A rental firm with its own flying fields needs a twin-boom fixed-wing plane for FPV flying: the pilot steers by the picture from a camera on board. Customers are mostly beginners. They throw the plane by hand, land it on short grass, pick it up by whatever sticks out, including the tail, and hand it to the next customer. The fields have no runway. Staff must be able to swap a damaged wing, tail, motor or propeller with hand tools and no glue, and carry the plane in a case.

The firm already owns batteries, chargers and cameras, and the plane must take them. The camera needs a clear view ahead. The motor must stop if the radio link is lost, and one plug must isolate everything.

The maker is a foam moulder. Its foam doesn't fill sections under 3 mm, and assembly is by hand with simple jigs.

| Target or limit | Value |
|---|---|
| Volume | 5,000 a year |
| Span, length | at most 1,050 mm, 850 mm |
| Each piece in the case | within 1,050 x 350 x 160 mm |
| Flying mass with battery, without camera | at most 850 g |
| Camera | up to 120 g, base 60 mm long and 30 mm wide, on its own adhesive mount |
| Turns and pull-outs | 6 g, with camera |
| Handling | whole weight as an upward pull at the end of one boom, with the nose held down |
| Battery | 11.1 V, 2,200 mAh, 168 g, 105 x 34 x 25 mm, 60 A keyed plug |
| Flight time | at least 12 minutes |
| Battery change | under 2 minutes, without tools |
| Factory cost, without battery and camera | at most 90 euros |

## Design

**What a rental day does to the plane**

At the mass limit the plane weighs 0.85 + 0.12 = 0.97 kg, or 9.5 N. That gives three load cases:

- A 6 g turn: 57 N of lift, and 0.12 x 9.81 x 6 = 7 N under the camera.
- An upward pull at the end of one boom, with the nose held down: 9.5 N.
- Landing on grass, often nose first.

A hand throw also limits the stall speed. With 13.5 dm² of wing and a lift coefficient of 1.1, 0.97 kg stalls at √(2 x 9.5 / (1.225 x 0.135 x 1.1)) = 10 m/s. That is a brisk throw, so I don't go smaller.

**Where things go**

| Choice | Options | Decision |
|---|---|---|
| Motor | On the nose: in the camera's view, and first to hit the ground. Behind the pod: clear of both | Behind the pod |
| Tail | Level tail with two fins: three servos for pitch and yaw. Inverted V: two servos, and it ties the booms together | Inverted V, 40° slope |
| Wing | Two plug-in panels: short to pack, but sockets wear. One piece: 940 mm, inside the case's 1,050 mm | One piece |
| Booms | Glued to the wing: the tail can't be swapped. Clamped: eight screws | Clamped |
| Landing | Wheels: mass, cost and something to break. Belly: needs nothing | Belly |

The third tail servo would also cost balance. Its 9 g sits about 440 mm behind the balance point, and needs 9 x 440 / 168 = 24 mm of battery shift.

**A propeller that clears the belly**

The shaft is 77 mm above the belly. A 6-inch propeller would reach within 1 mm of the belly line. The 5 x 3 inch three-blade leaves 13 mm, and 68 mm to each boom.

At 22,600 rpm, with a power coefficient of 0.058, it needs 0.058 x 1.225 x 377² x 0.127⁵ / 2π = 0.053 N m, and 0.066 N m on a full pack. The 2208 motor of 2,400 rpm/V gives 0.08 N m at its rated 20 A, so no gearing is needed. I estimate 14.5 A and 6.3 N of standing thrust at 11.1 V, about two thirds of the heaviest plane's weight. More pitch would draw more current, and the motor's rating has little to spare.

**Carbon where foam would fold**

Foam gives the shape and takes the knocks; bought carbon takes the bending.

- **Joiner, 6 x 4.5 mm tube, 600 mm long.** Half the lift acts about 213 mm out: 28.5 x 213 = 6,070 N mm. Over 14.5 mm³ that is 420 MPa if the joiner carries everything. A 4 mm rear spar helps. From 160 mm out, a 3 x 1 mm carbon strip stiffens the foam, overlapping the joiner by 140 mm. At 6 g about 650 N mm remains where the joiner ends, and the strip alone sees 650 / 1.5 mm³ = 430 MPa, about as much as the joiner in the middle. A 450 mm joiner would leave it 1,450 N mm, or 970 MPa, and the foam would have to carry a good share.
- **Booms, 8 x 7 mm tube.** Pulled up at the rear of the tail's foot, 9.5 N x 418 mm / 20.8 mm³ = 191 MPa at the rear clamp.
- **Boom mounts.** Each is a web threaded on joiner and rear spar, with two seats 44.5 mm apart. The same pull puts 9.5 x 422 / 44.5 = 90 N on the front cap. This is too much for foam, so mounts and caps are glass-filled nylon.
- **Rear spar, 4 x 3 mm tube.** The pull also twists the wing: 9.5 x 504 / 72 = 66.5 N lifts this spar at the mount, 116 mm outside the wing screw. That is 66.5 x 116 / 4.3 mm³ = 1,790 MPa if the spar carries it alone, too much for a carbon tube. What foam, joiner and the other boom take off it isn't worked out.

Two plywood keys sit on the same tubes. Their noses hook under a plate in the pod, and two M3 screws hold the wing's rear. Nylon spacers take the screws' clamping force, so the foam isn't crushed.

**Hinges the foam can't make**

A moulded foam hinge would have to be a web of about 1 mm, and the foam stops filling at 3 mm. Each surface therefore hangs on four bought, pinned hinge points glued into drilled holes. Trailing edges are 3 mm thick for the same reason.

The propeller's pitch speed is 0.0762 x 377 = 29 m/s, so I check the servos at 30 m/s, with a hinge-moment coefficient of 0.5:

| Surface | Throw | Needed | Servo at half stall | Servo at stall |
|---|---|---|---|---|
| Aileron | 25° | 0.044 N m | 0.09 N m | 0.19 N m |
| Ruddervator | 20° | 0.020 N m | 0.09 N m | 0.18 N m |

One 9 g servo type does all four.

**One battery, three camera weights**

The plane should balance at 25 to 33% of its 148 mm mean chord, a window of 11.8 mm. Ballast would add mass, so the battery moves instead. One step of 43 mm shifts the balance by 168 x 43 / 643 = 11.2 mm, just inside the window by estimate; the stand must confirm it. The tray has five stations at that pitch.

The battery is strapped to the tray outside the plane. The tray tucks into a block at the rear and is locked by one thumb screw in the hatch opening. The hatch has a tongue in front and magnets behind.

**What each piece is made of**

| Pieces | Material | Process | What it asks of the shape |
|---|---|---|---|
| Pod halves, hatch, wing panels, ailerons, tail halves, ruddervators | EPP bead foam | moulded | 3 mm edges, pockets open along the pull |
| Deck, tray, wing strip, tongue, tail plate | 1.5 mm plywood | laser-cut | flat |
| Keys, motor, nut, lock, key plates, latch strip | 3 mm plywood | laser-cut | flat, tee nuts for threads |
| Boom mounts, caps | PA6-GF30 | injection-moulded | draft; one shape for both sides |
| Horns, back plates | PA6 | injection-moulded | draft |
| Pushrods | stainless spring steel 301 | bent wire | one Z-bend |

The cost aim keeps flat pieces in plywood, which needs no moulds. Only four small shapes get injection moulds. Tubes, servos, motor and electronics are bought.

**Leads and cooling air**

Power runs from the battery's plug through a 25 A fuse to a 30 A controller. Receiver and controller sit on the pod's side walls, out of the battery's lane. Aileron leads lie in grooves under the wing. Tail leads run through the booms; their small plugs measure 6.4 mm across the corners and pass the 7 mm bore. Air enters at the nose and low on the sides, and leaves by a vent in the motor fairing and past the motor.

**Building and swapping**

1. Join the tail halves on their plate, fit servos and surfaces, and glue the booms into the feet.
2. Thread keys and mounts on the two tubes, and glue the wing panels to this frame. It sets the booms' spacing and angle. Then glue in the strips, servos and ailerons.
3. Lay in the booms and screw on the caps.
4. Trap the plywood plates between the pod halves and glue the pod shut.
5. Screw in the motor from behind, fit the electronics, hook in the wing and screw it down.
6. Check rotation and failsafe, then fit the propeller, battery tray and hatch.

For service, two screws free the wing and eight more free the tail.

**Check against the brief**

| Target | Verdict |
|---|---|
| 5,000 a year | Not shown: the processes suit it, but mould cycles and hand-assembly time must be worked out; line capacity to be tested |
| Span, length | Met: 940 mm, 763 mm |
| Case | Met for wing and tail: wing about 940 x 186 x 30 mm; tail with booms 471 x 299 x 115 mm. The pod is under 450 mm long and 141 mm high with a blade upright; its size with the guard is to be checked. Each packing undoes eight tapping screws in nylon: their wear must be tested, or the mounts need metal inserts |
| Mass | Planned at 643 g. Dense foam of 150 g/l would bring it to about 760 g by estimate. The guard comes on top; to be weighed |
| Camera | Met for base and view: the base lies within the deck's edges (83 mm long up to the dome, 33 mm wide at the base's front), with nothing ahead of it; it covers most of the deck's lead hole. The plane has no video transmitter, so the camera must send its own picture. Whether the firm's cameras do is still to be asked; if not, a transmitter must be added |
| 6 g | 420 MPa in the joiner, 430 MPa in the strip; to be tested by bending a wing |
| Pull at one boom | Not shown: 191 MPa in the boom, but up to 1,790 MPa in the rear spar. Its true share must be worked out, or the spar made stronger, before release; clamp, spars and wing to be tested |
| Landing on grass | Nose-first impact not worked out: the load on the foam nose and the tray's nylon thumb screw is needed, then drop tests |
| Battery | Met: the tray carries the 105 x 34 x 25 mm, 11.1 V pack, and the XT60 plug is rated 60 A |
| 12 minutes | To be tested: 80% of the charge allows 8.8 A on average |
| Battery change | No tools needed; time to be tested |
| Link loss, isolation | Receiver failsafe and one plug; to be tested on every plane |
| Swaps without glue | Met for wing, tail, motor and propeller. The motor's screws have a dry nylon locking patch, as thread-locker would be needed afresh at each swap; eight new screws come with each spare motor |
| Cost | Not costed; pieces, guard and assembly must be priced against the 90 euros before release. Plywood, few injection moulds, direct drive and one servo type serve it |

The model below can't be released before the rear spar and the first and last of these weak spots are settled. I accept the second, as the brief asks only for whole wings and tails to be swapped:

- The propeller is unguarded, close behind the thrower's hand, so a safe throw is missed. Landing more than about 5° nose-up can put a blade on the ground. The pod must get a guard that keeps hands out of the blades, bears a nose-up landing, comes off with hand tools and fits the case's 160 mm; its weight and its loss of thrust have to be worked out.
- Servos and hinges are glued, so a broken one usually means swapping the whole wing or tail.
- The balance estimates in EPP of 32, 31 and 27%, for no camera, 70 g and 120 g, leave out the guard, which shifts them aft, and need checking on a stand with it. Without a camera the battery is already at its front station, and 1% of the chord, 1.5 mm, is left: a guard 170 mm behind the balance point uses that up at 643 x 1.5 / 170 = 5.7 g. With a heavier one the plane could fly only with a camera. The firm must be asked about that; if it refuses, the battery needs a place further forward.

design.py (build123d, millimetres) builds the pieces and their assembly, and ends with product, the parts list, where each made piece names the folder of its shop programs. Its other words: bodies: what moves as one, the first standing still; joins: how the copies of a body hold; joints: a tree, each at 0 in the pose drawn; loops: pins that close a linkage; cables: drawn only; order: each copy with the way it comes from, and how far; show: about six seconds of the product at work; in_place: wound, tied or threaded where it sits; carries: the load of its use; yearly: how many are made in a year; spec: the ratings, loads, sizes and flows of such a product; turn: leaves its place by turning; drives: what moves each axis; tools: tool points with their payload; balances: it walks, flies, swims or balances. Part 1 of 2:

FILE: design.py
"""Sky Hawk: a twin-boom pusher FPV airplane of moulded EPP foam.

x runs along the span to the left wing, y from the nose aft, z up from the belly.
"""
import math
from bisect import bisect
from functools import cache
from itertools import accumulate

from build123d import *


SPAN, LENGTH = 940, 763
THRUST_Z = 77  # the motor's axis and both booms
GLUE = 0.1  # play of a glued seat
GRIP, BEARING_GRIP = 0.02, 0.006  # interference of a plug and of a ball bearing
DRAFT = 2
PLY, THIN_PLY = 3, 1.5
EDGE = 3  # trailing edges, the least that the foam fills
WEDGE = 6.5  # angle between the faces of a control surface

# Pod. A row is y, half width, bottom, top, widest line, fullness below and above it (2 is an ellipse).
POD = [(0, 3, 33, 46, 40, 2, 2), (1, 8, 27, 51, 40, 2.2, 2.2), (4, 14, 19, 58, 41, 2.3, 2.5), (10, 20.5, 12, 66, 42, 2.4, 3),
       (20, 26.5, 7, 72, 43, 2.5, 3.5), (35, 32, 4, 78, 44, 2.8, 4), (60, 38, 2, 84, 45, 3.2, 4.2), (100, 43.5, 0.5, 88, 45, 3.5, 4.2),
       (150, 46, 0, 88.5, 45, 3.6, 4.2), (200, 46, 0, 88.5, 45, 3.6, 4.2), (290, 46, 0, 88.5, 45, 3.6, 4.2), (335, 45, 7, 88.5, 52, 3.3, 4.2),
       (375, 41.5, 26, 88.5, 64, 2.8, 4), (400, 35, 42, 88, 70, 2.6, 3.2), (417, 28.5, 51, 88, 74, 2.4, 2.8), (424, 24, 55, 87, 75, 2.3, 2.5)]
CHIN = [(4, 13, 2.5, 19, 10, 3.5, 3.5), (7, 16, 0.5, 22, 11, 4, 3.5), (30, 22, 0, 27, 13, 4, 3), (65, 26, 0.5, 30, 15, 3.5, 3), (110, 24, 6, 30, 18, 3, 3)]
COWL = [(370, 36, 66, 99, 82, 2.5, 3.2), (395, 29, 64, 99.5, 80, 2.5, 3.1), (418, 23, 59, 100, 78, 2.6, 2.9), (425, 21, 56, 99, 77, 2.8, 2.9)]
NOSE_PORT, NOSE_PORT_Z = 11, 10.5
INLET_Y, INLET_Z, INLET_H, INLET_FLOOR = (36, 55, 66), 23, 8, 30.5  # its ramp starts, its mouth starts and ends
VENT_Y, VENT = 389.5, 13
# The rooms inside, with walls of 6 mm at nose and belly and 5 mm at the sides
BAY = [(22, 20.5, 11, 64, 43, 2.8, 3.5), (35, 25.5, 8, 68, 44, 3.1, 4), (60, 31.5, 7.5, 74, 45, 3.2, 4.2), (100, 38.5, 6.5, 77, 45, 3.5, 4.2), (150, 41, 6, 79, 45, 3.7, 4.4),
       (215, 41, 6, 79.5, 45, 3.7, 5), (290, 41, 6, 79.5, 45, 3.7, 5), (335, 40, 13, 74, 51, 3.4, 5), (375, 36.5, 32, 77.5, 61, 2.9, 4.4), (397, 30.5, 46.5, 82, 68.5, 2.7, 3.4)]
MOTOR_BAY = [(381, 24, 55, 93, 75, 2.5, 3), (390, 22.5, 56, 93, 75.5, 2.5, 3), (399, 20.5, 57.5, 93, 76, 2.5, 3)]
BRIDGE_Y, BRIDGE_Z = (160, 205), 65.5  # between hatch and wing
WELL_X, WELL_END = 28, 367  # opening under the wing
WALL_X, WALL_Y, WALL_Z = 41.3, (208, 308), (27, 57)  # a flat on each wall takes the electrics, beside the battery's lane
PEGS, PEG_LENGTH = [(12, 30, 7), (183.5, 80, 5), (335, 17, 6), (399, 50, 5)], 4  # y, z, diameter

# Hatch
SILL_Z, DECK_Z = 49, 62
HATCH_END, HATCH_LEAN, HATCH_FRAME, HATCH_GAP = 155, 35, 5, 0.4
RIM_H, RIM_PROUD = 5.5, 0.7  # the frame runs on along the sill
DIMPLE, DOME_DIMPLE = 2.5, (0, 155, 86.8)  # the marks of the moulds' vents
HATCH = [(1.5, 3, 0, 49.5, 46, 2, 2), (3, 10, 0, 52, 46, 2, 2.2), (6, 15.5, 0, 55.5, 46, 2, 2.6), (12, 21.5, 0, 60.5, 46, 2, 3.3), (20, 26, 0, 62.5, 46, 2, 4.2),
         (35, 31.5, 0, 62.5, 46, 2, 5), (60, 37.5, 0, 62.5, 46, 2, 5.5), (100, 43, 0, 62.5, 46, 2, 6.5), (150, 45.5, 0, 62.5, 46, 2, 7), (175, 45.5, 0, 62.5, 46, 2, 7)]
DOME = [(96, 12, 0, 59, 45, 2, 2.2), (101, 21, 0, 66, 45, 2, 2.3), (108, 29, 0, 72, 45, 2, 2.4), (121, 36, 0, 79, 45, 2, 2.6),
        (140, 41.5, 0, 85, 45, 2, 3.1), (160, 44, 0, 87, 45, 2, 3.8), (190, 45, 0, 87.5, 45, 2, 4.1)]
DECK_EDGE = [(36.5, 122), (34, 86), (28.5, 51), (25, 37), (20, 26), (0, 15.5)]
DOME_FOOT = [(33, 122), (25, 108.5), (14, 101), (0, 98.5)]
DECK_HOLE_Y, DECK_HOLE = 80, 9
HATCH_ROOM = [(47, 28, 0, 56.5, 44, 2, 5), (70, 33.5, 0, 56.5, 44, 2, 5), (99, 36.5, 0, 56.5, 44, 2, 4.6), (108, 33.5, 0, 60.5, 44, 2, 2.6),
              (118, 33, 0, 71, 44, 2, 2.2), (136, 35.5, 0, 79, 44, 2, 2.9), (154, 39, 0, 81.5, 44, 2, 3.5)]
LIP_X, LIP_Y, LIP_H = (35.3, 38.8), (118, 130), 4
TONGUE_Y, TONGUE_W, TONGUE_Z = (8, 44), 18, 42.5
# The hatch tilts on its nose and is drawn back. The roof of the tongue's slot ends close to that pivot and rises with the tilt
HATCH_TILT, TONGUE_MOUTH, TONGUE_PLAY = 4, 13, 0.2
LATCH_Y, LATCH_W, LATCH_Z = (156, 186), 44, 70  # the magnets' strip
MAGNET_D, MAGNET_H, MAGNET_X, MAGNET_Y = 6, 3, 12, 163

# Wing
WING_Z, WING_LE, WING_TE = 84, 204, 376  # flat underside, leading and trailing edge at the root
WING_FLAT, TIP_X = 46, 405  # the panel tapers between these
LE_SWEEP, TE_SWEEP, DIHEDRAL = 5.6, 2, 0.5
# The curled tip: x, leading edge, trailing edge, rise.
TIP = [(411, 240, 363, 0.1), (418, 242, 363, 0.4), (430, 247.5, 362.5, 1.6), (441, 256, 362, 3.3), (450, 270, 361.5, 5),
       (457, 290, 361, 6.7), (463, 317, 360.5, 8.2), (467, 338, 360, 9.3), (SPAN / 2, 352, 359, 10)]
# Aerofoil: place along the chord and height over or under it, both as parts of the chord.
FOIL_TOP = [(0.5, 0.067), (0.34, 0.083), (0.2, 0.077), (0.1, 0.057), (0.04, 0.035), (0.01, 0.015)]
FOIL_UNDER = [(0.01, 0.008), (0.04, 0.009), (0.12, 0.001), (0.3, -0.012), (0.5, -0.014)]  # slightly hollow
FOIL_STRAIGHT = 36  # both faces are flat this far ahead of the trailing edge
SADDLE = [(246, 17, 0, 99.5, 86, 2, 3.4), (268, 27, 0, 102.4, 86, 2, 3.6), (300, 32, 0, 101.8, 86, 2, 3.6), (340, 34.5, 0, 99.6, 85.5, 2, 3.4), (380, 35.5, 0, 99, 85.5, 2, 3.2)]
WING_DIMPLES = [(34, 282), (76, 283)]
SOCKET = [(271, 5, 86.5, 90, 88, 2, 2), (281, 9, 76, 90.5, 87, 2.4, 2), (297, 10, 70.5, 91.5, 86, 3.2, 2), (345, 10, 70.5, 92.5, 86, 3.2, 2), (380, 10, 70.5, 92.5, 86, 3.2, 2)]
AILERON_X, AILERON_CHORD, AILERON_THROW = (180, 255, 402), 27, 25  # inner end, horn, outer end
BOLT_X, BOLT_Y, STRIP, STRIP_Z = 20, 349, (58, 22), 96
PAD_Z = 80  # where the wing bears on key plate and nut plate
WASHER, BUTTON_HEAD = (9, 3.2, 0.8), [(2.85, 0), (2.85, 0.25), (2.6, 0.66), (2, 1.25), (1.2, 1.65)]  # of ISO 7093 and ISO 7380, M3
SPACER_D = 6  # round each wing screw, so that it clamps no foam
# The pod hangs by its key plate on the noses of two keys, which are threaded on joiner and rear spar
KEY_X, KEY_PLATE = 4.5, (55, 14)
KEY_TOP = [(190, PAD_Z), (208, PAD_Z), (213, 88), (227, 93), (256, 96.5), (334, 92)]
KEY_UNDER = [(334, 82), (256, 82.5), (205, 73.5), (190, 76.5)]
KEY_WINDOW = (48, 4.5, 297, 88)  # length, height, y, z
NUT_PLATE = (68, 20)
TEE_BARREL = 4.2  # of its M3 tee nuts
JOINER_D, JOINER_BORE, JOINER_LENGTH, JOINER_Y, JOINER_Z = 6, 4.5, 600, 256, 90
SPAR_D, SPAR_BORE, SPAR_LENGTH, SPAR_Y, SPAR_Z = 4, 3, 340, 328, 87  # with the joiner it takes the moment of booms and keys
STIFFENER, STIFFENER_AT = (240, 1, 3), (280, 267, 89.5)
GROOVE_Y, GROOVE_W, GROOVE_Z = 283, 5, 90  # for the servo leads
PLUG_WAY = (34, 9)  # length and width: at the boom's mount the groove widens ahead, so that the aileron servo's plug reaches the mount's window
WING_ROOM_X, WING_ROOMS = (10, 27), [(220, 249, 91), (263, 321, 95)]  # over the pod, for the leads and to save foam: from y, to y, height

# Booms and tail
BOOM_X, BOOM_D, BOOM_BORE, BOOM_Y = 136, 8, 7, (292, 705)
LEAD_WAY = 6  # through the shoulder that stops each end of a boom
# A mount is threaded on joiner and rear spar and clamps its boom at two seats. Sizes count from the middle of the boom's front end
MOUNT_T, MOUNT_FLOOR, MOUNT_FILLET = 2.2, 4.2, 0.6
MOUNT_TOP = [(-42, 4.2), (-41.3, 15.5), (-38.5, 18.5), (-2, 17), (38.5, 14), (46, 7), (46.3, 4.2)]
SEAT, SEAT_Y, SEAT_H, CLAMP_GAP = (19.2, 7), (1.5, 46), 7, 0.8
CLAMP_SCREW, CLAMP_PILOT, CLAMP_X, CAP_T, CAP_WALL = 2.2, 1.8, 6.8, 3, 1.6
MOUNT_WINDOWS = [(18, 4.6, -13, 11.5), (20, 4, 19, 10)]  # length, height, y, z; the first passes the aileron servo's plug
TAIL_SLOPE, TAIL_FLAT, TAIL_T = 40, 19, 7
TAIL_LE, TAIL_TE = 680, 761
FOOT = [(657, 6.5, -6.5, 6.5, 0, 2, 2), (661, 8.5, -8.5, 8.5, 0, 2.3, 2.3), (670, 10.7, -10.7, 10.7, 0, 2.9, 2.9), (684, 11.5, -11.5, 11.5, 0, 3.5, 3.5),
        (750, 11.5, -11.5, 11.5, 0, 3.5, 3.5), (760, 11, -11, 11, 0, 3.5, 3.5), (LENGTH, 9.5, -9.5, 9.5, 0, 3.2, 3.2)]
FOOT_SOCKET_END, FOOT_ROOM = 684, (12.5, 709, 754)  # the room for the tail servo's plug: width, from y, to y
TAIL_GROOVE_W, TAIL_GROOVE_Y, TAIL_GROOVE_JOG = 4, (723, 717), (57, 64)  # it passes behind the servo, then ahead of the hinges
TAIL_PLATE, TAIL_PLATE_Y = (32, 26), 712  # let into the flat top from below, it lines up and joins the halves
RUDDER_AT, RUDDER_LENGTH, RUDDER_CHORD, RUDDER_THROW = 70, 124, 24, 20  # its middle is measured down the slope

HINGE_GAP, HINGE_LAND, END_GAP = 0.6, 0.8, 1.5
POINT_D, POINT_L, POINT_TONGUE, POINT_PIN = 2.4, 13, 0.8, 0.6
POINT_HOLE, POINT_DEPTH = POINT_D + GLUE, POINT_L + 0.5
AILERON_POINTS, RUDDER_POINTS = (64, -6.5, -71, -136), (52, 6.5, -6.5, -52)  # along the hinge line from the horn
# Linkages
HORN_T, HORN_ROOT, HORN_HOLES, HORN_STEM_X, HORN_STEM = 2, 3.6, [(0.5, -11), (2.3, -7.6)], 10, (6, 7)
HORN_CHAMFER = 0.45  # at both mouths of a hole: the rod's bends then pass with 0.1 to spare
PLATE, PLATE_T = 9, 1.2  # a horn's foot and its back plate
WIRE, WIRE_BEND, JOG, WIRE_TIP, WIRE_SPARE = 1, 2, 6.4, 2.5, 6
ARM, ARM_T = 12, 1.5
AILERON_SERVO, RUDDER_SERVO = (-56, -4.5), (-38, -8.8)  # the servo's shaft from the hinge line
SERVO, SERVO_SHAFT, SERVO_LUGS, SERVO_CAP, SERVO_TOP = (23, 12, 22.5), 6, (32, 16, 2.5), 26.5, 32  # 9 g class
BARREL_D, BARREL_H = 5.5, 7

# Propeller, 5 x 3 inch, unguarded behind the pod. A station is radius, chord, blade angle, thickness.
PROP_Y, PROP_BLADES, PROP_POSE = 432, 3, 45
HUB_D, HUB_H, HUB_BORE, SHAFT, BLADE_LAND = 12.5, 7, 5.03, 5, 0.5
BLADE = [(4, 7.5, 34, 2.4), (12, 10.5, 34, 2.1), (22, 14, 29, 1.7), (34, 15.5, 19.5, 1.4), (46, 14.5, 15, 1.2), (56, 12, 12, 1.1), (63.5, 7.5, 11, 1)]
# Motor, size 2208, with the standard cross of M3 holes 16 and 19 apart
MOTOR_D, MOTOR_H, MOTOR_BOLTS = 28, 23, [(8, 45), (9.5, 135), (8, 225), (9.5, 315)]
MOTOR_VENTS, MOTOR_VENT, LEAD_R, LEAD_PITCH = [(10, 0), (-10, 0), (0, -10)], 5.6, 11, 2.6
# Its standard cross mount, with holes on a circle of 34, is screwed to the motor plate from behind, through the corners of the well
CROSS, CROSS_T, CROSS_BOLTS = (41, 8), 2, 34
MOTOR_WELL, TEE_ROOM = (33, 6.5), (35, 6)  # rounded squares behind and ahead of the plate: side and radius
MOTOR_Y, MOTOR_PLATE, AIR_HOLE, AIR_HOLE_R = PROP_Y - MOTOR_H, (45, 37), 9, 11
SHAFT_HOLE = 6  # in the motor plate, ahead of the shaft's turning end
BEARING, BEARING_AT = (4, 9, 4), (0, 13)
# Both bearings are pressed on the shaft. The front one is pressed into the base too; the rear one slides into its seat and is bonded
BEARING_SLIP, MOTOR_LEAD_IN = 0.02, 0.3

# Equipment
# The battery is strapped to its tray outside the airplane. The tray goes in by the hatch, tucks into the rear block, and is locked by a thumb screw.
TRAY_Z, TRAY_W, TRAY_Y, TRAY_TAB, TRAY_TILT = 13, 38, (52, 314), (22, 11), 7.5
TRAY_TOP = TRAY_Z + THIN_PLY
STATION_PITCH = 43
STATIONS = [82 + k * STATION_PITCH for k in range(5)]  # each has a pad, and notches for the strap
LOCK_Y = [STATIONS[k] - STATION_PITCH / 2 for k in (0, 2)]  # the screw takes the one that the battery leaves free
RIB_Y, RIB_T = [y + STATION_PITCH / 2 for y in STATIONS[2:]], 6
LOCK_PLATE, REAR_BLOCK = (46, 12), (30, 22, 22)
PAD = (20, 30, 2)
SHELF_Z = TRAY_TOP + PAD[2]
BATTERY, BATTERY_Y = (34, 105, 25), STATIONS[0]
STRAP_W, STRAP_T = 20, 1.2
RECEIVER, RECEIVER_Y, PORT_PITCH = (22, 36, 13), 236, 2.54
PLUG, CORE, AERIAL_AT = (2.4, 14, 8), 1.1, (39.5, 198, 42)
MICRO_PLUG = (3.2, 5.5, 5)  # 6.4 across its corners: it passes the boom's bore
CONTROLLER, CONTROLLER_Y = (24, 45, 10), 282
# The battery's plug lies in the middle of the hatch opening, on the strap or on a free pad, and lifts out on its leads.
POWER_PLUG_AT, BALANCE_PLUG_AT = (4, STATIONS[0], SHELF_Z + BATTERY[2] + 2 * STRAP_T + 4), (-9, 168, SHELF_Z + 2)
POLE, FUSE_AT, FUSE_LENGTH, FUSE_T = 3.6, (226, 34), 30, 5.1

LOW = (Align.CENTER, Align.CENTER, Align.MIN)
HIGH = (Align.CENTER, Align.CENTER, Align.MAX)
HALF, ARCH, RING = (-90, 90), (0, 180), (50, 410)


def tan(degrees):
    return math.tan(math.radians(degrees))


def cos(degrees):
    return math.cos(math.radians(degrees))


def sin(degrees):
    return math.sin(math.radians(degrees))


def block(x0, x1, y0, y1, z0, z1):
    return Solid.make_box(x1 - x0, y1 - y0, z1 - z0, Plane((x0, y0, z0)))


def pocket(x0, x1, y0, y1, floor, depth):
    """A block that has these sizes at its floor and widens from there by the draft: downward, or upward if the depth is negative."""
    grow = abs(depth) * tan(DRAFT)
    rim = lambda g, z: Wire.make_polygon([(x0 - g, y0 - g, z), (x1 + g, y0 - g, z), (x1 + g, y1 + g, z), (x0 - g, y1 + g, z)])
    return Solid.make_loft([rim(0, floor), rim(grow, floor - depth)], ruled=True)


def rod(d, start, way, length):
    return Solid.make_cylinder(d / 2, length, Plane(start, z_dir=way))


def hole(d, start, way, depth):
    """A drilled hole, with the drill's point."""
    point = Solid.make_cone(d / 2, 0, d / 2 / tan(59), Plane(Vector(start) + Vector(way) * depth, z_dir=way))
    return rod(d, start, way, depth).fuse(point)


def dimple(at):
    return Solid.make_sphere(DIMPLE * 0.7, Plane(Vector(at) + Vector(0, 0, DIMPLE / 2)))


def prism(points, along):
    return Solid.extrude(Face(Wire.make_polygon(points)), along)


def channel(d, start, way, length, depth=20):
    """A round-bottomed groove for a tube, open downward."""
    way = Vector(way)
    at, side, down = Vector(start), way.cross(Vector(0, 0, 1)) * d / 2, Vector(0, 0, -depth)
    walls = Wire.make_polygon([at + side, at + side + down, at - side + down, at - side], close=False)
    return Solid.extrude(Face(Wire([*walls.edges(), Edge.make_three_point_arc(at - side, at + Vector(0, 0, d / 2), at + side)])), way * length)


def oval(row, sweep, x, count=28):
    """One section of a rounded body: its left HALF, its upper ARCH or the whole RING."""
    y, half, bottom, top, mid, below, above = row
    fine = []
    for k in range(721):
        a = sweep[0] + (sweep[1] - sweep[0]) * k / 720
        c, s = round(cos(a), 12), round(sin(a), 12)
        high, n = (top - mid, above) if s >= 0 else (bottom - mid, below)
        fine.append(Vector(x + half * math.copysign(abs(c) ** (2 / n), c), y, mid + high * abs(s) ** (2 / n)))
    run = [0, *accumulate((b - a).length for a, b in zip(fine, fine[1:]))]
    spots = [(bisect(run, s := run[-1] * k / count) - 1, s) for k in range(count)]
    points = [fine[i] + (fine[i + 1] - fine[i]) * ((s - run[i]) / (run[i + 1] - run[i])) for i, s in spots]
    if sweep == RING:
        way = lambda k: (points[(k + 1) % count] - points[k - 1]) / 2
        return Wire([Edge.make_spline((points * 2)[k:k + count // 2 + 1], [way(k), way((k + count // 2) % count)], parameters=list(range(count // 2 + 1)), scale=False) for k in (0, count // 2)])
    return Wire([Edge.make_spline([*points, fine[-1]], parameters=list(range(count + 1))), Edge.make_line(fine[-1], fine[0])])


def even(rows, count):
    """Rows at even steps, on curves that pass through the given ones and never overshoot them."""
    steps = [math.hypot(b[0] - a[0], 2 * max(abs(v - u) for u, v in zip(a[1:4], b[1:4]))) for a, b in zip(rows, rows[1:])]
    rates = [[(v - u) / h for u, v in zip(a, b)] for a, b, h in zip(rows, rows[1:], steps)]
    slopes = [rates[0], *([2 * p * q / (p + q) if p * q > 0 else 0 for p, q in zip(a, b)] for a, b in zip(rates, rates[1:])), rates[-1]]
    out = []
    for i in range(count):
        s, k = i * sum(steps) / (count - 1), 0
        while k < len(steps) - 1 and s > steps[k]:
            s, k = s - steps[k], k + 1
        t, h = s / steps[k], steps[k]
        out.append([(1 + 2 * t) * (1 - t) ** 2 * a + t * (1 - t) ** 2 * h * p + t * t * (3 - 2 * t) * b + t * t * (t - 1) * h * q
                    for a, b, p, q in zip(rows[k], rows[k + 1], slopes[k], slopes[k + 1])])
    return out


def body(rows, sweep, x=0.0, count=14):
    """A smooth solid along y through rows, centred on x. A HALF body starts at x, and its rows' widths count from the centre plane."""
    if sweep == HALF:
        rows = [(r[0], r[1] - x, *r[2:]) for r in rows]
    return Solid.make_loft([oval(row, sweep, x) for row in even(rows, count)])


def both(half):
    """The points of a symmetric outline, from those of its left half."""
    return [*half, *((-x, y) for x, y in half[::-1] if x)]


def other_side(plane):
    """Where a piece that is symmetric about its own XZ plane lies on the right side."""
    flip = lambda v: Vector(-v.X, v.Y, v.Z)
    return Plane(flip(plane.origin), flip(plane.x_dir), flip(plane.z_dir))


def within(plane, origin, x_dir=(1, 0, 0), z_dir=(0, 0, 1)):
    """A plane that is given in the coordinates of another."""
    way = lambda v: plane.from_local_coords(v) - plane.origin
    return Plane(plane.from_local_coords(origin), way(x_dir), way(z_dir))


def pitched(plane, degrees):
    """The plane with its x raised toward its z."""
    return within(plane, (0, 0, 0), (cos(degrees), 0, sin(degrees)), (-sin(degrees), 0, cos(degrees)))


def wing_line(x):
    """Leading edge, trailing edge and height of the chord line, inboard of the tip."""
    out = max(x - WING_FLAT, 0)
    return WING_LE + out * tan(LE_SWEEP), WING_TE - out * tan(TE_SWEEP), WING_Z + EDGE / 2 + out * tan(DIHEDRAL)


def wing_stations():
    """x, leading edge, trailing edge and chord height, from the root to the tip."""
    return [*((x, *wing_line(x)) for x in (0, WING_FLAT, TIP_X)), *((x, le, te, wing_line(x)[2] + rise) for x, le, te, rise in TIP)]


def aerofoil(x, le, te, z):
    """The edges of the wing's section: the curved nose, the flat underside, the trailing edge, the flat top."""
    chord = te - le
    straight = min(FOIL_STRAIGHT, 0.3 * chord)
    height = lambda f, h: EDGE / 2 * min(1, math.sqrt(f / 0.15)) + h * chord
    top, low = Vector(x, te, z + EDGE / 2), Vector(x, te, z - EDGE / 2)
    knee, heel = top + Vector(0, -straight, straight * tan(WEDGE)), low - Vector(0, straight, 0)
    points = [knee, *(Vector(x, le + f * chord, z + height(f, h)) for f, h in FOIL_TOP), Vector(x, le, z),
              *(Vector(x, le + f * chord, z - height(f, h)) for f, h in FOIL_UNDER), heel]
    along = [-math.sqrt(0.74), *(-math.sqrt(f) for f, _ in FOIL_TOP), 0, *(math.sqrt(f) for f, _ in FOIL_UNDER), math.sqrt(0.74)]
    pace = 2 * (chord - straight) / along[-1]
    nose = Edge.make_spline(points, [Vector(0, -pace, pace * tan(WEDGE)), Vector(0, pace, 0)], parameters=along, scale=False)
    return [nose, Edge.make_line(heel, low), Edge.make_line(low, top), Edge.make_line(top, knee)]


def tail_foil(origin, up):
    """The tail's symmetric section, standing at origin with its thickness along up."""
    at = lambda y, h: origin + Vector(0, y, 0) + up * h
    t, knee = TAIL_T / 2, TAIL_TE - (TAIL_T - EDGE) / 2 / tan(WEDGE / 2)
    curve = [(18, t), (8, 0.86 * t), (2, 0.5 * t)]
    points = [*(at(TAIL_LE + y, h) for y, h in curve), at(TAIL_LE, 0), *(at(TAIL_LE + y, -h) for y, h in curve[::-1])]
    nose = Edge.make_spline(points, [Vector(0, -12, 0), Vector(0, 12, 0)], parameters=list(range(7)), scale=False)
    corners = [points[-1], at(knee, -t), at(TAIL_TE, -EDGE / 2), at(TAIL_TE, EDGE / 2), at(knee, t), points[0]]
    return Wire([nose, *(Edge.make_line(a, b) for a, b in zip(corners, corners[1:]))])


def behind_hatch(ahead=0.0):
    """All that lies aft of the hatch's slanted rear face, moved ahead by so much."""
    y = lambda z: HATCH_END - ahead + (z - SILL_Z) * tan(HATCH_LEAN)
    return prism([(-150, y(-40), -40), (-150, 300, -40), (-150, 300, 160), (-150, y(160), 160)], (300, 0, 0))


class Linkage:
    """A control surface with its servo, arm, rod and horn. On hinge, x points aft, y along the hinge line toward the servo's case, z to the upper skin."""

    def __init__(self, hinge, rise, chord, ends, shaft, throw, points):
        self.hinge, self.chord, self.ends, self.shaft, self.throw = hinge, chord, ends, shaft, throw
        self.depth = EDGE + chord * tan(WEDGE)
        self.surface, self.skin = pitched(hinge, rise), pitched(hinge, rise - WEDGE)
        self.horn = within(self.surface, (0, 0, -self.depth))
        self.plate = within(self.skin, (HORN_STEM_X / cos(WEDGE), 0, 0))
        self.axis = pitched(within(self.surface, (0, 0, -self.depth / 2)), -WEDGE / 2)
        self.points = [within(self.axis, (0, y, 0)) for y in points]
        self.servo = within(hinge, (shaft[0], SERVO_TOP + GLUE, shaft[1]), (1, 0, 0), (0, -1, 0))
        self.arm = within(hinge, (shaft[0], SERVO_TOP + GLUE, shaft[1]), (0, 0, -1), (0, -1, 0))
        pin, eye = hinge.from_local_coords((shaft[0], 0, shaft[1] - ARM)), self.horn.from_local_coords((HORN_HOLES[0][0], 0, HORN_HOLES[0][1]))
        self.rod_length = round((eye - pin).length + WIRE_SPARE)
        self.rod = Plane(eye, eye - pin, hinge.y_dir)
        self.barrel = Plane(pin, eye - pin, -hinge.y_dir)
        self.set_screw = self.barrel.offset(JOG / 2 + WIRE / 2 + 3)
        self.nut = self.barrel.offset(-ARM_T - 2 * GLUE - 1.6)

    def cut_out(self):
        return block(-HINGE_GAP / 2, self.chord + 10, self.ends[0] - END_GAP, self.ends[1] + END_GAP, -12, 12).moved(self.surface.location)

    def point_holes(self, way, on):
        """Start and direction of the hinge points' holes, ahead (-1) or aft (1), in the coordinates of the plane on."""
        return [(start := on.to_local_coords(p.origin), on.to_local_coords(p.origin + p.x_dir * way) - start) for p in self.points]

    def servo_pockets(self):
        """For the case, its lugs, and its gear cap and arm."""
        x, floor, base = self.shaft[0] - SERVO_SHAFT, self.shaft[1] + SERVO[1] / 2, SERVO_TOP + GLUE
        lug = (SERVO_LUGS[0] - SERVO[0]) / 2 + 0.3
        return [p.moved(self.hinge.location) for p in (
            pocket(x, x + SERVO[0], base - SERVO[2], base, floor, 16),
            pocket(x - lug, x + SERVO[0] + lug, base - SERVO_LUGS[1] - SERVO_LUGS[2] - 0.2, base - SERVO_LUGS[1] + 0.2, floor, 16),
            pocket(x - 2, x + 17, -3, base - SERVO[2] + 1, floor, 16))]


AILERON_WAY = Vector(1, -tan(TE_SWEEP), tan(DIHEDRAL)).normalized()
AILERON_UP = AILERON_WAY.cross(Vector(0, 1, 0)).normalized()
AILERON_ORIGIN = (AILERON_X[1], wing_line(AILERON_X[1])[1] - AILERON_CHORD, wing_line(AILERON_X[1])[2] + EDGE / 2 + AILERON_CHORD * tan(WEDGE))
AILERON = Linkage(Plane(AILERON_ORIGIN, AILERON_UP.cross(AILERON_WAY), AILERON_UP), 0, AILERON_CHORD,
                  (AILERON_X[1] - AILERON_X[2] + END_GAP / 2, AILERON_X[1] - AILERON_X[0] - END_GAP / 2), AILERON_SERVO, AILERON_THROW, AILERON_POINTS)

# The left tail half lies on TAIL: its x runs down the slope from the corner of the flat top, its z outward.
TAIL_RUN = (BOOM_X - TAIL_FLAT) / cos(TAIL_SLOPE)
TAIL = Plane((TAIL_FLAT, 0, THRUST_Z + TAIL_RUN * sin(TAIL_SLOPE)), (cos(TAIL_SLOPE), 0, -sin(TAIL_SLOPE)), (sin(TAIL_SLOPE), 0, cos(TAIL_SLOPE)))
TAIL_SEAM = Vector(-cos(TAIL_SLOPE), 0, -sin(TAIL_SLOPE)) * TAIL_FLAT
TAIL_UP = Vector(-sin(TAIL_SLOPE), 0, cos(TAIL_SLOPE))
RUDDER = Linkage(within(TAIL, (RUDDER_AT, TAIL_TE - RUDDER_CHORD, EDGE / 2 + RUDDER_CHORD * tan(WEDGE / 2)), (0, 1, 0)), WEDGE / 2, RUDDER_CHORD,
                 (-RUDDER_LENGTH / 2, RUDDER_LENGTH / 2), RUDDER_SERVO, RUDDER_THROW, RUDDER_POINTS)
TAIL_PLATE_Z = TAIL.origin.Z - TAIL_T / 2
MOUNT = Plane((BOOM_X, BOOM_Y[0], THRUST_Z))

# The motor's base lies on MOTOR: z aft along the shaft, y downward.
MOTOR = Plane((0, MOTOR_Y, THRUST_Z), (1, 0, 0), (0, 1, 0))
MOTOR_SCREWS = [(r * cos(a), r * sin(a)) for r, a in MOTOR_BOLTS]
CROSS_SCREWS = [(CROSS_BOLTS / 2 * cos(a), CROSS_BOLTS / 2 * sin(a)) for _, a in MOTOR_BOLTS]
FIREWALL = MOTOR.offset(-CROSS_T - PLY)
# Receiver and controller lie on their pads on the left and the right wall: z toward the middle, y aft.
RECEIVER_SEAT = Plane((WALL_X, RECEIVER_Y, sum(WALL_Z) / 2), (0, 0, 1), (-1, 0, 0))
CONTROLLER_SEAT = Plane((-WALL_X, CONTROLLER_Y, sum(WALL_Z) / 2), (0, 0, -1), (1, 0, 0))


# ---------------------------------------------------------------- pod and hatch

def rounded(width, height, radius):
    with BuildSketch() as outline:
        RectangleRounded(width, height, radius)
    return outline.face()


def motor_plate_outline():
    return rounded(*MOTOR_PLATE, 12)


def hatch_seat():
    """All that lies over the sill, ahead of the hatch's rear face."""
    return block(-5, 60, -10, 220, SILL_Z, 115) - behind_hatch()


def key_way():
    """The gap behind the key plate, through which the wing's keys go in."""
    return block(-5, WELL_X, WING_LE - 1, BRIDGE_Y[1] + 1, PAD_Z, 100)


def wing_seat():
    """The wing's root section and all above it, across the pod."""
    le, te, z = wing_line(0)
    nose = aerofoil(-5, le, te, z)[0]
    under = nose.trim(nose.param_at_point((-5, le, z)), 1)
    corners = [under @ 1, (-5, te + 0.3, WING_Z), (-5, te + 0.3, 115), (-5, le - 1, 115), under @ 0]
    return Solid.extrude(Face(Wire([under, *Wire.make_polygon(corners, close=False).edges()])), (65, 0, 0))


@cache
def pod_skin():
    """The left half's outside, with its air inlet."""
    ramp, mouth, end = INLET_Y
    with BuildPart() as skin:
        add(body(POD, HALF, -1, 48))
        add(body(CHIN, HALF, -1.5))
        add(body(COWL, HALF, -2))
        with BuildSketch(Plane.YZ.offset(INLET_FLOOR)):
            Polygon((ramp, INLET_Z - 1), (mouth + 2, INLET_Z - INLET_H / 2 + 0.5), (mouth + 2, INLET_Z + INLET_H / 2 - 0.5), (ramp, INLET_Z + 1), align=None)
        extrude(amount=15, mode=Mode.SUBTRACT)
        with BuildSketch(Plane.YZ.offset(20)):
            with Locations(((mouth + end) / 2, INLET_Z)):
                RectangleRounded(end - mouth, INLET_H, 3)
        extrude(amount=25, mode=Mode.SUBTRACT)
    return skin.part


def tray_rests():
    """What stands on the bay's floor: three ribs, the beds of the lock plates with a cheek on each side of the tray, and the rear block."""
    beds = [(y - LOCK_PLATE[1] / 2 - 3.5, y + LOCK_PLATE[1] / 2 + 3.5) for y in LOCK_Y]
    return [*(block(-10, 60, y - RIB_T / 2, y + RIB_T / 2, 0, TRAY_Z) for y in RIB_Y),
            *(block(-10, 60, *bed, 0, TRAY_Z) for bed in beds), *(block(TRAY_W / 2 + 0.3, 60, *bed, 0, TRAY_Z + 4) for bed in beds),
            block(-10, REAR_BLOCK[0] / 2, TRAY_Y[1] + 0.5, TRAY_Y[1] + REAR_BLOCK[1], 0, REAR_BLOCK[2])]


def slot(corners, half_width):
    """A room across the centre plane, from its corners in y and z."""
    return prism([(-5, y, z) for y, z in corners], (5 + half_width, 0, 0))


@cache
def pod_hollows():
    """All that the left half leaves free toward the centre plane."""
    roof = lambda y: (y, TONGUE_Z + THIN_PLY + TONGUE_PLAY + (y - HATCH[0][0]) * tan(HATCH_TILT))
    mouth, end = TRAY_Y[1], TRAY_Y[1] + TRAY_TAB[1] + 1
    with BuildPart() as hollows:
        add(body(BAY, HALF, -3, 30))
        add(block(-10, 60, *BRIDGE_Y, BRIDGE_Z, 100), mode=Mode.SUBTRACT)
        for rest in tray_rests():
            add(rest, mode=Mode.SUBTRACT)
        add(body(MOTOR_BAY, HALF, -4, 6))
        add(block(-25, 0, -25, 450, -25, 125))
        add(hatch_seat())
        add(wing_seat())
        add(block(-5, WELL_X, BRIDGE_Y[1], WELL_END, 60, 100))
        add(block(-5, WALL_X, *WALL_Y, *WALL_Z))
        # cooling air: in at the chin and the side inlets, out through the fairing, through the motor and round it
        add(rod(NOSE_PORT, (0, -5, NOSE_PORT_Z), (0, 1, 0), 50))
        add(rod(VENT, (0, VENT_Y, 85), (0, 0, 1), 30))
        extrude(rounded(TEE_ROOM[0], *TEE_ROOM).moved(FIREWALL.location), 7, (0, -1, 0))
        extrude(rounded(MOTOR_WELL[0], *MOTOR_WELL).moved(FIREWALL.location), 30, (0, 1, 0))
        # slots that trap the plywood
        extrude(motor_plate_outline().moved(FIREWALL.location), PLY, (0, 1, 0))
        add(block(-5, NUT_PLATE[0] / 2 + GLUE, BOLT_Y - NUT_PLATE[1] / 2 - GLUE, BOLT_Y + NUT_PLATE[1] / 2 + GLUE, PAD_Z - PLY, PAD_Z))
        add(block(-5, LATCH_W / 2 + GLUE, LATCH_Y[0], LATCH_Y[1] + GLUE, LATCH_Z, LATCH_Z + PLY))
        add(block(-5, WELL_X, WING_LE - 1 - KEY_PLATE[1] - GLUE, WING_LE, PAD_Z, PAD_Z + PLY))
        add(key_way())
        for y in LOCK_Y:
            add(block(-5, LOCK_PLATE[0] / 2 + GLUE, y - LOCK_PLATE[1] / 2 - GLUE, y + LOCK_PLATE[1] / 2 + GLUE, TRAY_Z - PLY, TRAY_Z))
            add(block(-5, 5.5, y - 5.5, y + 5.5, TRAY_Z - PLY - 2.5, TRAY_Z))  # for the tee nut
        # slots with room to tilt in: the hatch's tongue, the tray's tab, the wing's keys
        add(slot([(TONGUE_Y[0] - 1, TONGUE_Z - 1), (BAY[1][0], TONGUE_Z - 1), (BAY[1][0], SILL_Z + 1), (TONGUE_MOUTH, SILL_Z + 1), roof(TONGUE_MOUTH), roof(TONGUE_Y[0] - 1)], TONGUE_W / 2 + 0.3))
        add(slot([(mouth, TRAY_Z - 0.5), (end, TRAY_Z - 2.2), (end, TRAY_TOP + 0.2), (mouth + 3, TRAY_TOP + 0.2), (mouth, TRAY_TOP + 3)], TRAY_TAB[0] / 2 + 0.3))
        add(block(-5, KEY_X + PLY / 2 + 0.2, KEY_TOP[0][0] - 1, BRIDGE_Y[1] + 1, KEY_UNDER[2][1] - 0.5, PAD_Z))
    return hollows.part


@cache
def pod_half():
    with BuildPart() as half:
        add(pod_skin())
        add(pod_hollows(), mode=Mode.SUBTRACT)
    return half.part


def pegs(play=0.0):
    return [Solid.make_cone(d / 2 + play, d / 2 + play - PEG_LENGTH * tan(2 * DRAFT), PEG_LENGTH + 5 * play, Plane((0, y, z), z_dir=(-1, 0, 0))) for y, z, d in PEGS]


def make_pod_left():
    with BuildPart() as pod:
        add(pod_half())
        add(pegs())
    return pod.part


def make_pod_right():
    with BuildPart() as pod:
        add(pod_half().mirror(Plane.YZ))
        add(pegs(GLUE), mode=Mode.SUBTRACT)
    return pod.part


def deck_outline(play=0.0):
    edge, foot = both(DECK_EDGE), both(DOME_FOOT)
    with BuildSketch() as outline:
        with BuildLine():
            for points in (edge, foot):
                for k in range(0, len(points) - 1, 2):
                    ThreePointArc(*points[k:k + 3])
            Line(edge[0], foot[0])
            Line(edge[-1], foot[-1])
        make_face()
        if play:
            offset(amount=play, kind=Kind.ARC)
    return outline.face()


@cache
def hatch_skin():
    rim = [(y - RIM_PROUD * (y < 20), half + RIM_PROUD, bottom, top + RIM_PROUD, *rest) for y, half, bottom, top, *rest in HATCH]
    with BuildPart() as skin:
        add(body(HATCH, ARCH, count=30))
        add((body(rim, ARCH, count=30) & block(-70, 70, -25, 230, SILL_Z - 1, SILL_Z + RIM_H)) - behind_hatch(HATCH_FRAME - 1))
        add(body(DOME, ARCH, count=18))
        add(Solid.extrude(Face(oval((140, *POD[9][1:4], 44, *POD[9][5:]), ARCH, 0)), (0, 60, 0)) & behind_hatch(HATCH_FRAME))
        extrude(deck_outline(0.4).moved(Pos(0, 0, DECK_Z - THIN_PLY)), 25, (0, 0, 1), mode=Mode.SUBTRACT)
        add(rod(DECK_HOLE, (0, DECK_HOLE_Y, 40), (0, 0, 1), 30), mode=Mode.SUBTRACT)
        add(dimple(DOME_DIMPLE), mode=Mode.SUBTRACT)
    return skin.part


@cache
def hatch_hollows():
    """All that the hatch leaves free below and behind it."""
    with BuildPart() as hollows:
        add(body(HATCH_ROOM, ARCH, count=22))
        add(block(-70, 70, -25, 230, 20, SILL_Z))
        add(behind_hatch(HATCH_GAP))
        add(pocket(-LATCH_W / 2 - 1, LATCH_W / 2 + 1, 148, 190, LATCH_Z + PLY, 30))
        for x in (MAGNET_X, -MAGNET_X):
            add(rod(MAGNET_D + GLUE, (x, MAGNET_Y, LATCH_Z), (0, 0, 1), PLY + MAGNET_H))
    return hollows.part


def hatch_lugs():
    """The boss for the tongue, and two lips that sit between the pod's walls."""
    return [pocket(x0, x1, y0, y1, z, -(SILL_Z - z)) for x0, x1, y0, y1, z in (
        (0.5 - TONGUE_W / 2, TONGUE_W / 2 - 0.5, TONGUE_MOUTH + 4, TONGUE_Y[1], TONGUE_Z + THIN_PLY), (*LIP_X, *LIP_Y, SILL_Z - LIP_H), (-LIP_X[1], -LIP_X[0], *LIP_Y, SILL_Z - LIP_H))]


def make_hatch():
    with BuildPart() as hatch:
        add(hatch_skin())
        add(hatch_hollows(), mode=Mode.SUBTRACT)
        add(hatch_lugs())
    return hatch.part


# ---------------------------------------------------------------- wing and tail

@cache
def wing_skin():
    """The left panel with its fairings and pads, and all that is cut from above."""
    sections = [Wire(aerofoil(*station)) for station in wing_stations()]
    with BuildPart() as skin:
        add(Solid.make_loft(sections[:3], ruled=True))
        add(Solid.make_loft(sections[2:]))
        add(body(SADDLE, ARCH) & block(0, 60, WING_LE, WING_TE, 0, 120))
        add(body(SOCKET, RING, BOOM_X) & block(0, 200, WING_LE, wing_line(BOOM_X)[1] + 1, 0, 120))
        add(pocket(-5, WELL_X - 1, BOLT_Y - 9, BOLT_Y + 9, PAD_Z, -5) & block(0, 60, WING_LE, WING_TE, 0, 120))
        with BuildSketch(Plane.XY.offset(STRIP_Z)):
            with Locations((0, BOLT_Y)):
                RectangleRounded(STRIP[0] + 1, STRIP[1] + 1, 3)
        extrude(amount=6, mode=Mode.SUBTRACT)
        add(rod(SPACER_D + GLUE, (BOLT_X, BOLT_Y, 70), (0, 0, 1), 30), mode=Mode.SUBTRACT)
        add(AILERON.cut_out(), mode=Mode.SUBTRACT)
        for x, y in WING_DIMPLES:
            add(dimple(max((p for p, _ in skin.part.find_intersection_points(Axis((x, y, 0), (0, 0, 1)))), key=lambda p: p.Z)), mode=Mode.SUBTRACT)
    return skin.part


def point_holes(link, way, on):
    return [hole(POINT_HOLE, start, along, POINT_DEPTH) for start, along in link.point_holes(way, on)]


def stiffener_plane():
    return pitched(Plane(STIFFENER_AT), DIHEDRAL)


def rib_slot(x, top, width):
    """For a key or a mount: it follows the rib's upper edge, given in y and z, and is open below."""
    return prism([(x - width / 2, y, z) for y, z in ((top[0][0], 60), *top, (top[-1][0], 60))], (width, 0, 0))


def wing_pockets():
    """What is moulded into the underside."""
    length, thick, high = STIFFENER
    return [channel(JOINER_D + GLUE, (-5, JOINER_Y, JOINER_Z), (1, 0, 0), JOINER_LENGTH / 2 + 6),
            channel(SPAR_D + GLUE, (-5, SPAR_Y, SPAR_Z), (1, 0, 0), SPAR_LENGTH / 2 + 6),
            block(-length / 2 - 1, length / 2 + 1, -(thick + GLUE) / 2, (thick + GLUE) / 2, -10, high / 2).moved(stiffener_plane().location),
            channel(BOOM_D + GLUE, (BOOM_X, GROOVE_Y, THRUST_Z), (0, 1, 0), 100),
            pocket(20, AILERON_X[1] - SERVO_TOP + 4, GROOVE_Y - GROOVE_W / 2, GROOVE_Y + GROOVE_W / 2, GROOVE_Z, 20),
            pocket(BOOM_X - PLUG_WAY[0] / 2, BOOM_X + PLUG_WAY[0] / 2, GROOVE_Y + GROOVE_W / 2 - PLUG_WAY[1], GROOVE_Y, GROOVE_Z, 20),
            *(pocket(*WING_ROOM_X, y0, y1, z, 15) for y0, y1, z in WING_ROOMS),
            rib_slot(KEY_X, KEY_TOP[1:], PLY + GLUE),
            rib_slot(BOOM_X, [(BOOM_Y[0] + y, THRUST_Z + z) for y, z in MOUNT_TOP], MOUNT_T + GLUE),
            *(pocket(-13, 13, y - SEAT[1] / 2 - 0.2, y + SEAT[1] / 2 + 0.2, SEAT_H + MOUNT_FILLET, 20).moved(MOUNT.location) for y in SEAT_Y),
            *AILERON.servo_pockets()]


@cache
def make_wing_left():
    with BuildPart() as wing:
        add(wing_skin())
        for shape in (*wing_pockets(), *point_holes(AILERON, -1, Plane.XY)):
            add(shape, mode=Mode.SUBTRACT)
    return wing.part


def make_wing_right():
    return make_wing_left().mirror(Plane.YZ)


@cache
def tail_skin():
    """The left half: half of the flat top, the sloping panel and the foot."""
    mitre = Vector(-tan(TAIL_SLOPE / 2), 0, 1)
    with BuildPart() as skin:
        add(Solid.make_loft([tail_foil(TAIL_SEAM, TAIL_UP), tail_foil(Vector(), mitre), tail_foil(Vector(TAIL_RUN, 0, 0), Vector(0, 0, 1))], ruled=True))
        add(body(FOOT, RING, TAIL_RUN, 24))
        add(RUDDER.cut_out().moved(TAIL.location.inverse()), mode=Mode.SUBTRACT)
    return skin.part


def boom_socket():
    """With a lead-in at the foot's nose."""
    r, mouth = (BOOM_D + GLUE) / 2, Plane((TAIL_RUN, FOOT[0][0] + 0.8, 0), z_dir=(0, -1, 0))
    with BuildPart() as socket:
        add(rod(2 * r, (TAIL_RUN, FOOT_SOCKET_END, 0), (0, -1, 0), 60))
        add(Solid.make_cone(r, r + 1, 1, mouth))
        add(Solid.make_cylinder(r + 1, 32, mouth.offset(1)))
    return socket.part


def tail_pockets():
    """What is moulded into the inner face: the servo's seat, the groove of its lead, the room for its plug, the boom's bed with its shoulder, and the tail plate's recess."""
    case, half, (behind, ahead), (x0, x1) = RUDDER_AT - SERVO_TOP, TAIL_GROOVE_W / 2, TAIL_GROOVE_Y, TAIL_GROOVE_JOG
    width, front, rear = FOOT_ROOM
    groove = [(case + 0.5, behind - 12), (case + 9, behind - 12), (case + 9, behind - half), (x0 - 1, behind - half), (x1 - 1, ahead - half),
              (x1 + 2, ahead - half), (x1 + 2, ahead + half), (x1 + 1, ahead + half), (x0 + 1, behind + half), (case + 0.5, behind + half)]
    recess = block(-5, TAIL_PLATE[0] / 2 + GLUE, TAIL_PLATE_Y - TAIL_PLATE[1] / 2 - GLUE, TAIL_PLATE_Y + TAIL_PLATE[1] / 2 + GLUE, TAIL_PLATE_Z - 2, TAIL_PLATE_Z + THIN_PLY)
    return [*(p.moved(TAIL.location.inverse()) for p in (*RUDDER.servo_pockets(), recess)),
            channel(BOOM_D + GLUE, (TAIL_RUN, FOOT_SOCKET_END, 0), (0, 1, 0), BOOM_Y[1] - FOOT_SOCKET_END),
            channel(LEAD_WAY, (TAIL_RUN, BOOM_Y[1] - 1, 0), (0, 1, 0), front - BOOM_Y[1] + 2),
            pocket(TAIL_RUN - width / 2, TAIL_RUN + width / 2, front, rear, 6, 22),
            prism([(x, y, -0.4) for x, y in groove], (0, 0, -10)),
            pocket(x1, TAIL_RUN, ahead - half - GLUE, ahead + half + GLUE, -0.5, 15)]


@cache
def make_tail_left():
    with BuildPart() as tail:
        add(tail_skin())
        for shape in (*tail_pockets(), boom_socket(), *point_holes(RUDDER, -1, TAIL)):
            add(shape, mode=Mode.SUBTRACT)
    return tail.part


def make_tail_right():
    return make_tail_left().mirror(Plane.XZ)

def surface_blank(link):
    """A wedge behind the hinge line, bevelled above and below by its throw, with a slot for the horn's stem."""
    nose, middle, land = HINGE_GAP / 2, -link.depth / 2, HINGE_LAND / 2
    back = nose + (link.depth / 2 - land) * tan(link.throw)
    with BuildPart() as surface:
        with BuildSketch(Plane.XZ.offset(-link.ends[1])):
            Polygon((back, -back * tan(WEDGE)), (nose, middle + land), (nose, middle - land), (back, -link.depth),
                    (link.chord, -link.depth), (link.chord, EDGE - link.depth), align=None)
        extrude(amount=link.ends[1] - link.ends[0], dir=(0, -1, 0))
        with Locations((HORN_STEM_X, 0, 0)):
            Box(HORN_STEM[0] + GLUE, HORN_ROOT + GLUE, 20, mode=Mode.SUBTRACT)
    return surface.part


def control_surface(link):
    with BuildPart() as surface:
        add(surface_blank(link))
        add(point_holes(link, 1, link.surface), mode=Mode.SUBTRACT)
    return surface.part


def make_aileron_left():
    return control_surface(AILERON)


def make_aileron_right():
    return make_aileron_left().mirror(Plane.XZ)


def make_ruddervator():
    return control_surface(RUDDER)


def clamp_seat(y, z0, z1, widest):
    """A mount's seat or a cap's body, drafted both ways from its widest level."""
    at = lambda z: rounded(*(size - 2 * abs(z - widest) * tan(1) for size in SEAT), 2).moved(Pos(0, y, z)).outer_wire()
    return Solid.make_loft([at(z) for z in sorted({z0, widest, z1})], ruled=True)


def mount_eyes(length):
    """For the joiner and the rear spar, and the windows, across the web."""
    with BuildSketch(Plane.YZ.offset(-MOUNT_T)) as eyes:
        for d, y, z in ((JOINER_D, JOINER_Y, JOINER_Z), (SPAR_D, SPAR_Y, SPAR_Z)):
            with Locations((y - BOOM_Y[0], z - THRUST_Z)):
                Circle((d + GLUE) / 2)
        for length_y, high, y, z in MOUNT_WINDOWS:
            with Locations((y, z)):
                SlotOverall(length_y, high)
    return [Solid.extrude(face, (length, 0, 0)) for face in eyes.sketch.faces()]


def mount_pilots():
    return [Solid.make_cone(CLAMP_PILOT / 2 + 0.03, CLAMP_PILOT / 2 - 0.03, SEAT_H, Plane((x, y, 0))) for y in SEAT_Y for x in (CLAMP_X, -CLAMP_X)]


@cache
def make_boom_mount():
    """A web with eyes for both spars, on two seats. The boom stops against a shoulder in the front seat"""
    high = max(z for _, z in MOUNT_TOP) + 1
    with BuildPart() as mount:
        with BuildSketch(Plane.YZ):
            Polygon(*MOUNT_TOP, align=None)
        extrude(amount=MOUNT_T, both=True)
        with BuildSketch(Plane.XZ):
            Polygon(*both([(MOUNT_T / 2, MOUNT_FLOOR), (MOUNT_T / 2 - (high - MOUNT_FLOOR) * tan(0.6), high)]), align=None)
        extrude(amount=60, both=True, mode=Mode.INTERSECT)
        add([clamp_seat(y, CLAMP_GAP / 2, SEAT_H, MOUNT_FLOOR) for y in SEAT_Y])
        fillet([e for e in mount.edges().filter_by(Axis.Y) if abs(e.center().Z - SEAT_H) < 0.01 and abs(e.center().X) < MOUNT_T and e.length > 2], MOUNT_FILLET)
        add(rod(BOOM_D, (0, 0, 0), (0, 1, 0), 60), mode=Mode.SUBTRACT)
        add(rod(LEAD_WAY, (0, 1, 0), (0, -1, 0), 10), mode=Mode.SUBTRACT)
        add([*mount_eyes(2 * MOUNT_T), *mount_pilots()], mode=Mode.SUBTRACT)
    return mount.part


def make_boom_cap():
    """It hangs under the boom's axis, and its two screws close the gap to the seat"""
    top = -CLAMP_GAP / 2
    with BuildPart() as cap:
        with BuildSketch(Plane.XZ):
            Circle(BOOM_D / 2 + CAP_WALL)
            with Locations((0, top - CAP_T / 2)):
                Rectangle(SEAT[0] + 1, CAP_T)
            Circle(BOOM_D / 2, mode=Mode.SUBTRACT)
        extrude(amount=SEAT[1], both=True)
        add(clamp_seat(0, -BOOM_D, top, top), mode=Mode.INTERSECT)
        with GridLocations(2 * CLAMP_X, 0, 2, 1):
            Cylinder(CLAMP_SCREW / 2 + 0.1, BOOM_D, align=HIGH, mode=Mode.SUBTRACT)
    return cap.part


# ---------------------------------------------------------------- linkages

def make_horn():
    """Its foot lies under the surface at z = 0; the stem passes up into the back plate."""
    (x, z), front, back = HORN_HOLES[0], HORN_STEM_X - PLATE / 2, HORN_STEM_X + PLATE / 2
    with BuildPart() as horn:
        with BuildSketch(Plane.XZ):
            Polygon((front + 0.5, -0.5), (x - 0.9, z + 4.8), (x - 2.2, z + 0.7), (x + 1.5, z - 1.75), (back - 0.5, -PLATE_T - 0.3), (back - 0.5, -0.5), align=None)
            with Locations((x, z)):
                Circle(2.4)
            with Locations((HORN_STEM_X, (HORN_STEM[1] - 1) / 2)):
                RectangleRounded(HORN_STEM[0], HORN_STEM[1] + 1, 0.6)
            with Locations(*HORN_HOLES):
                Circle(WIRE / 2 + 0.1, mode=Mode.SUBTRACT)
        extrude(amount=HORN_ROOT / 2, both=True)
        # the blade thins from its root to the rod's holes
        with BuildSketch(Plane.YZ):
            Polygon(*both([(HORN_T / 2, z - 5), (HORN_T / 2, HORN_HOLES[1][1] + 2), (HORN_ROOT / 2 + 0.2, -PLATE_T), (HORN_ROOT / 2 + 0.2, 2 * HORN_STEM[1])]), align=None)
        extrude(amount=2 * back, both=True, mode=Mode.INTERSECT)
        with BuildSketch(Plane.XZ):
            with Locations((HORN_STEM_X, -PLATE_T / 2)):
                Rectangle(PLATE, PLATE_T)
        extrude(amount=PLATE / 2, both=True, taper=0.6)
        for side in (1, -1):
            with Locations(*(Plane((hx, side * HORN_T / 2, hz), z_dir=(0, side, 0)) for hx, hz in HORN_HOLES)):
                Cone(WIRE / 2 + 0.05, WIRE / 2 + 0.15 + 2 * HORN_CHAMFER, 2 * HORN_CHAMFER + 0.1, mode=Mode.SUBTRACT)
    return horn.part


def make_back_plate():
    with BuildPart() as plate:
        with BuildSketch():
            RectangleRounded(PLATE, PLATE, 1.5)
            Rectangle(HORN_STEM[0] + 0.45, HORN_ROOT + GLUE, mode=Mode.SUBTRACT)
        extrude(amount=PLATE_T)
    return plate.part


def pushrod(link):
    """Straight wire with a Z-bend, which stands in the horn's hole at the origin."""
    with BuildPart() as wire:
        with BuildLine() as path:
            FilletPolyline((-link.rod_length, 0, -JOG / 2), (0, 0, -JOG / 2), (0, 0, JOG / 2), (WIRE_BEND + WIRE_TIP, 0, JOG / 2), radius=WIRE_BEND)
        with BuildSketch(Plane((-link.rod_length, 0, -JOG / 2), z_dir=(1, 0, 0))):
            Circle(WIRE / 2)
        sweep(path=path.wire())
    return wire.part


def make_aileron_rod():
    return pushrod(AILERON)


def make_tail_rod():
    return pushrod(RUDDER)


# ---------------------------------------------------------------- plywood

def make_deck():
    with BuildPart() as deck:
        with BuildSketch():
            add(deck_outline())
            with Locations((0, DECK_HOLE_Y)):
                Circle(DECK_HOLE / 2, mode=Mode.SUBTRACT)
        extrude(amount=THIN_PLY, dir=(0, 0, 1))
    return deck.part


def make_wing_strip():
    with BuildPart() as strip:
        with BuildSketch():
            RectangleRounded(*STRIP, 2.5)
            with GridLocations(2 * BOLT_X, 0, 2, 1):
                Circle(1.7, mode=Mode.SUBTRACT)
        extrude(amount=THIN_PLY)
    return strip.part


def make_tray():
    """Carries the battery at any of its stations"""
    with BuildPart() as tray:
        with BuildSketch():
            with Locations((0, sum(TRAY_Y) / 2)):
                RectangleRounded(TRAY_W, TRAY_Y[1] - TRAY_Y[0], 4)
            with Locations((0, TRAY_Y[1])):
                RectangleRounded(TRAY_TAB[0], 2 * TRAY_TAB[1], 4)
            with Locations(*((0, y) for y in STATIONS)):
                with GridLocations(BATTERY[0] - 0.4 + 8, 0, 2, 1):
                    RectangleRounded(8, STRAP_W + 3, 1, mode=Mode.SUBTRACT)
            with Locations(*((0, y) for y in LOCK_Y)):
                Circle(1.7, mode=Mode.SUBTRACT)
            with Locations(*((0, y + STATION_PITCH / 2) for y in STATIONS[:-1] if y + STATION_PITCH / 2 not in LOCK_Y)):
                RectangleRounded(18, 18, 6, mode=Mode.SUBTRACT)
            with Locations((0, (RIB_Y[-1] + TRAY_Y[1]) / 2)):
                RectangleRounded(16, 26, 6, mode=Mode.SUBTRACT)
        extrude(amount=THIN_PLY, dir=(0, 0, 1))
    return tray.part


def make_lock_plate():
    """Holds a tee nut under the tray"""
    with BuildPart() as plate:
        with BuildSketch():
            RectangleRounded(*LOCK_PLATE, 2)
            Circle((TEE_BARREL + GLUE) / 2, mode=Mode.SUBTRACT)
        extrude(amount=PLY)
    return plate.part


def make_motor_plate():
    """With tee nuts for the cross mount, a hole that clears the shaft, an air hole ahead of each of the motor's, and a slot that passes the leads and their plugs"""
    with BuildPart() as plate:
        with BuildSketch():
            add(motor_plate_outline())
            Circle(SHAFT_HOLE / 2, mode=Mode.SUBTRACT)
            with Locations(*CROSS_SCREWS):
                Circle((TEE_BARREL + GLUE) / 2, mode=Mode.SUBTRACT)
            with Locations(*(Vector(at).normalized() * AIR_HOLE_R for at in MOTOR_VENTS)):
                Circle(AIR_HOLE / 2, mode=Mode.SUBTRACT)
            with Locations((0, LEAD_R)):
                SlotOverall(11, 8, mode=Mode.SUBTRACT)
        extrude(amount=PLY)
    return plate.part


def make_nut_plate():
    with BuildPart() as plate:
        with BuildSketch():
            RectangleRounded(*NUT_PLATE, 2)
            with GridLocations(2 * BOLT_X, 0, 2, 1):
                Circle((TEE_BARREL + GLUE) / 2, mode=Mode.SUBTRACT)
            SlotOverall(22, 10, mode=Mode.SUBTRACT)
        extrude(amount=PLY)
    return plate.part


def make_wing_key():
    """A rib: its x runs aft and its y up"""
    with BuildPart() as key:
        with BuildSketch():
            Polygon(*KEY_TOP, *KEY_UNDER, align=None)
            chamfer([v for v in vertices() if v.X == KEY_TOP[0][0]], 0.8)
            for d, y, z in ((JOINER_D, JOINER_Y, JOINER_Z), (SPAR_D, SPAR_Y, SPAR_Z)):
                with Locations((y, z)):
                    Circle((d + GLUE) / 2, mode=Mode.SUBTRACT)
            with Locations(KEY_WINDOW[2:]):
                SlotOverall(*KEY_WINDOW[:2], mode=Mode.SUBTRACT)
        extrude(amount=PLY, dir=(0, 0, 1))
    return key.part


def make_tail_plate():
    with BuildPart() as plate:
        with BuildSketch():
            RectangleRounded(*TAIL_PLATE, 2)
        extrude(amount=THIN_PLY)
    return plate.part


def make_key_plate():
    with BuildPart() as plate:
        with BuildSketch():
            RectangleRounded(*KEY_PLATE, 2)
        extrude(amount=PLY)
    return plate.part


def make_latch_strip():
    with BuildPart() as strip:
        with BuildSketch():
            with Locations((0, sum(LATCH_Y) / 2 - MAGNET_Y)):
                RectangleRounded(LATCH_W, LATCH_Y[1] - LATCH_Y[0], 3)
            with GridLocations(2 * MAGNET_X, 0, 2, 1):
                Circle((MAGNET_D + GLUE) / 2, mode=Mode.SUBTRACT)
            with Locations((0, LATCH_Y[1] - MAGNET_Y - 10)):
                SlotOverall(30, 10, mode=Mode.SUBTRACT)
        extrude(amount=PLY)
    return strip.part


def make_tongue():
    with BuildPart() as tongue:
        with BuildSketch():
            RectangleRounded(TONGUE_W, TONGUE_Y[1] - TONGUE_Y[0], 4)
        extrude(amount=THIN_PLY)
    return tongue.part
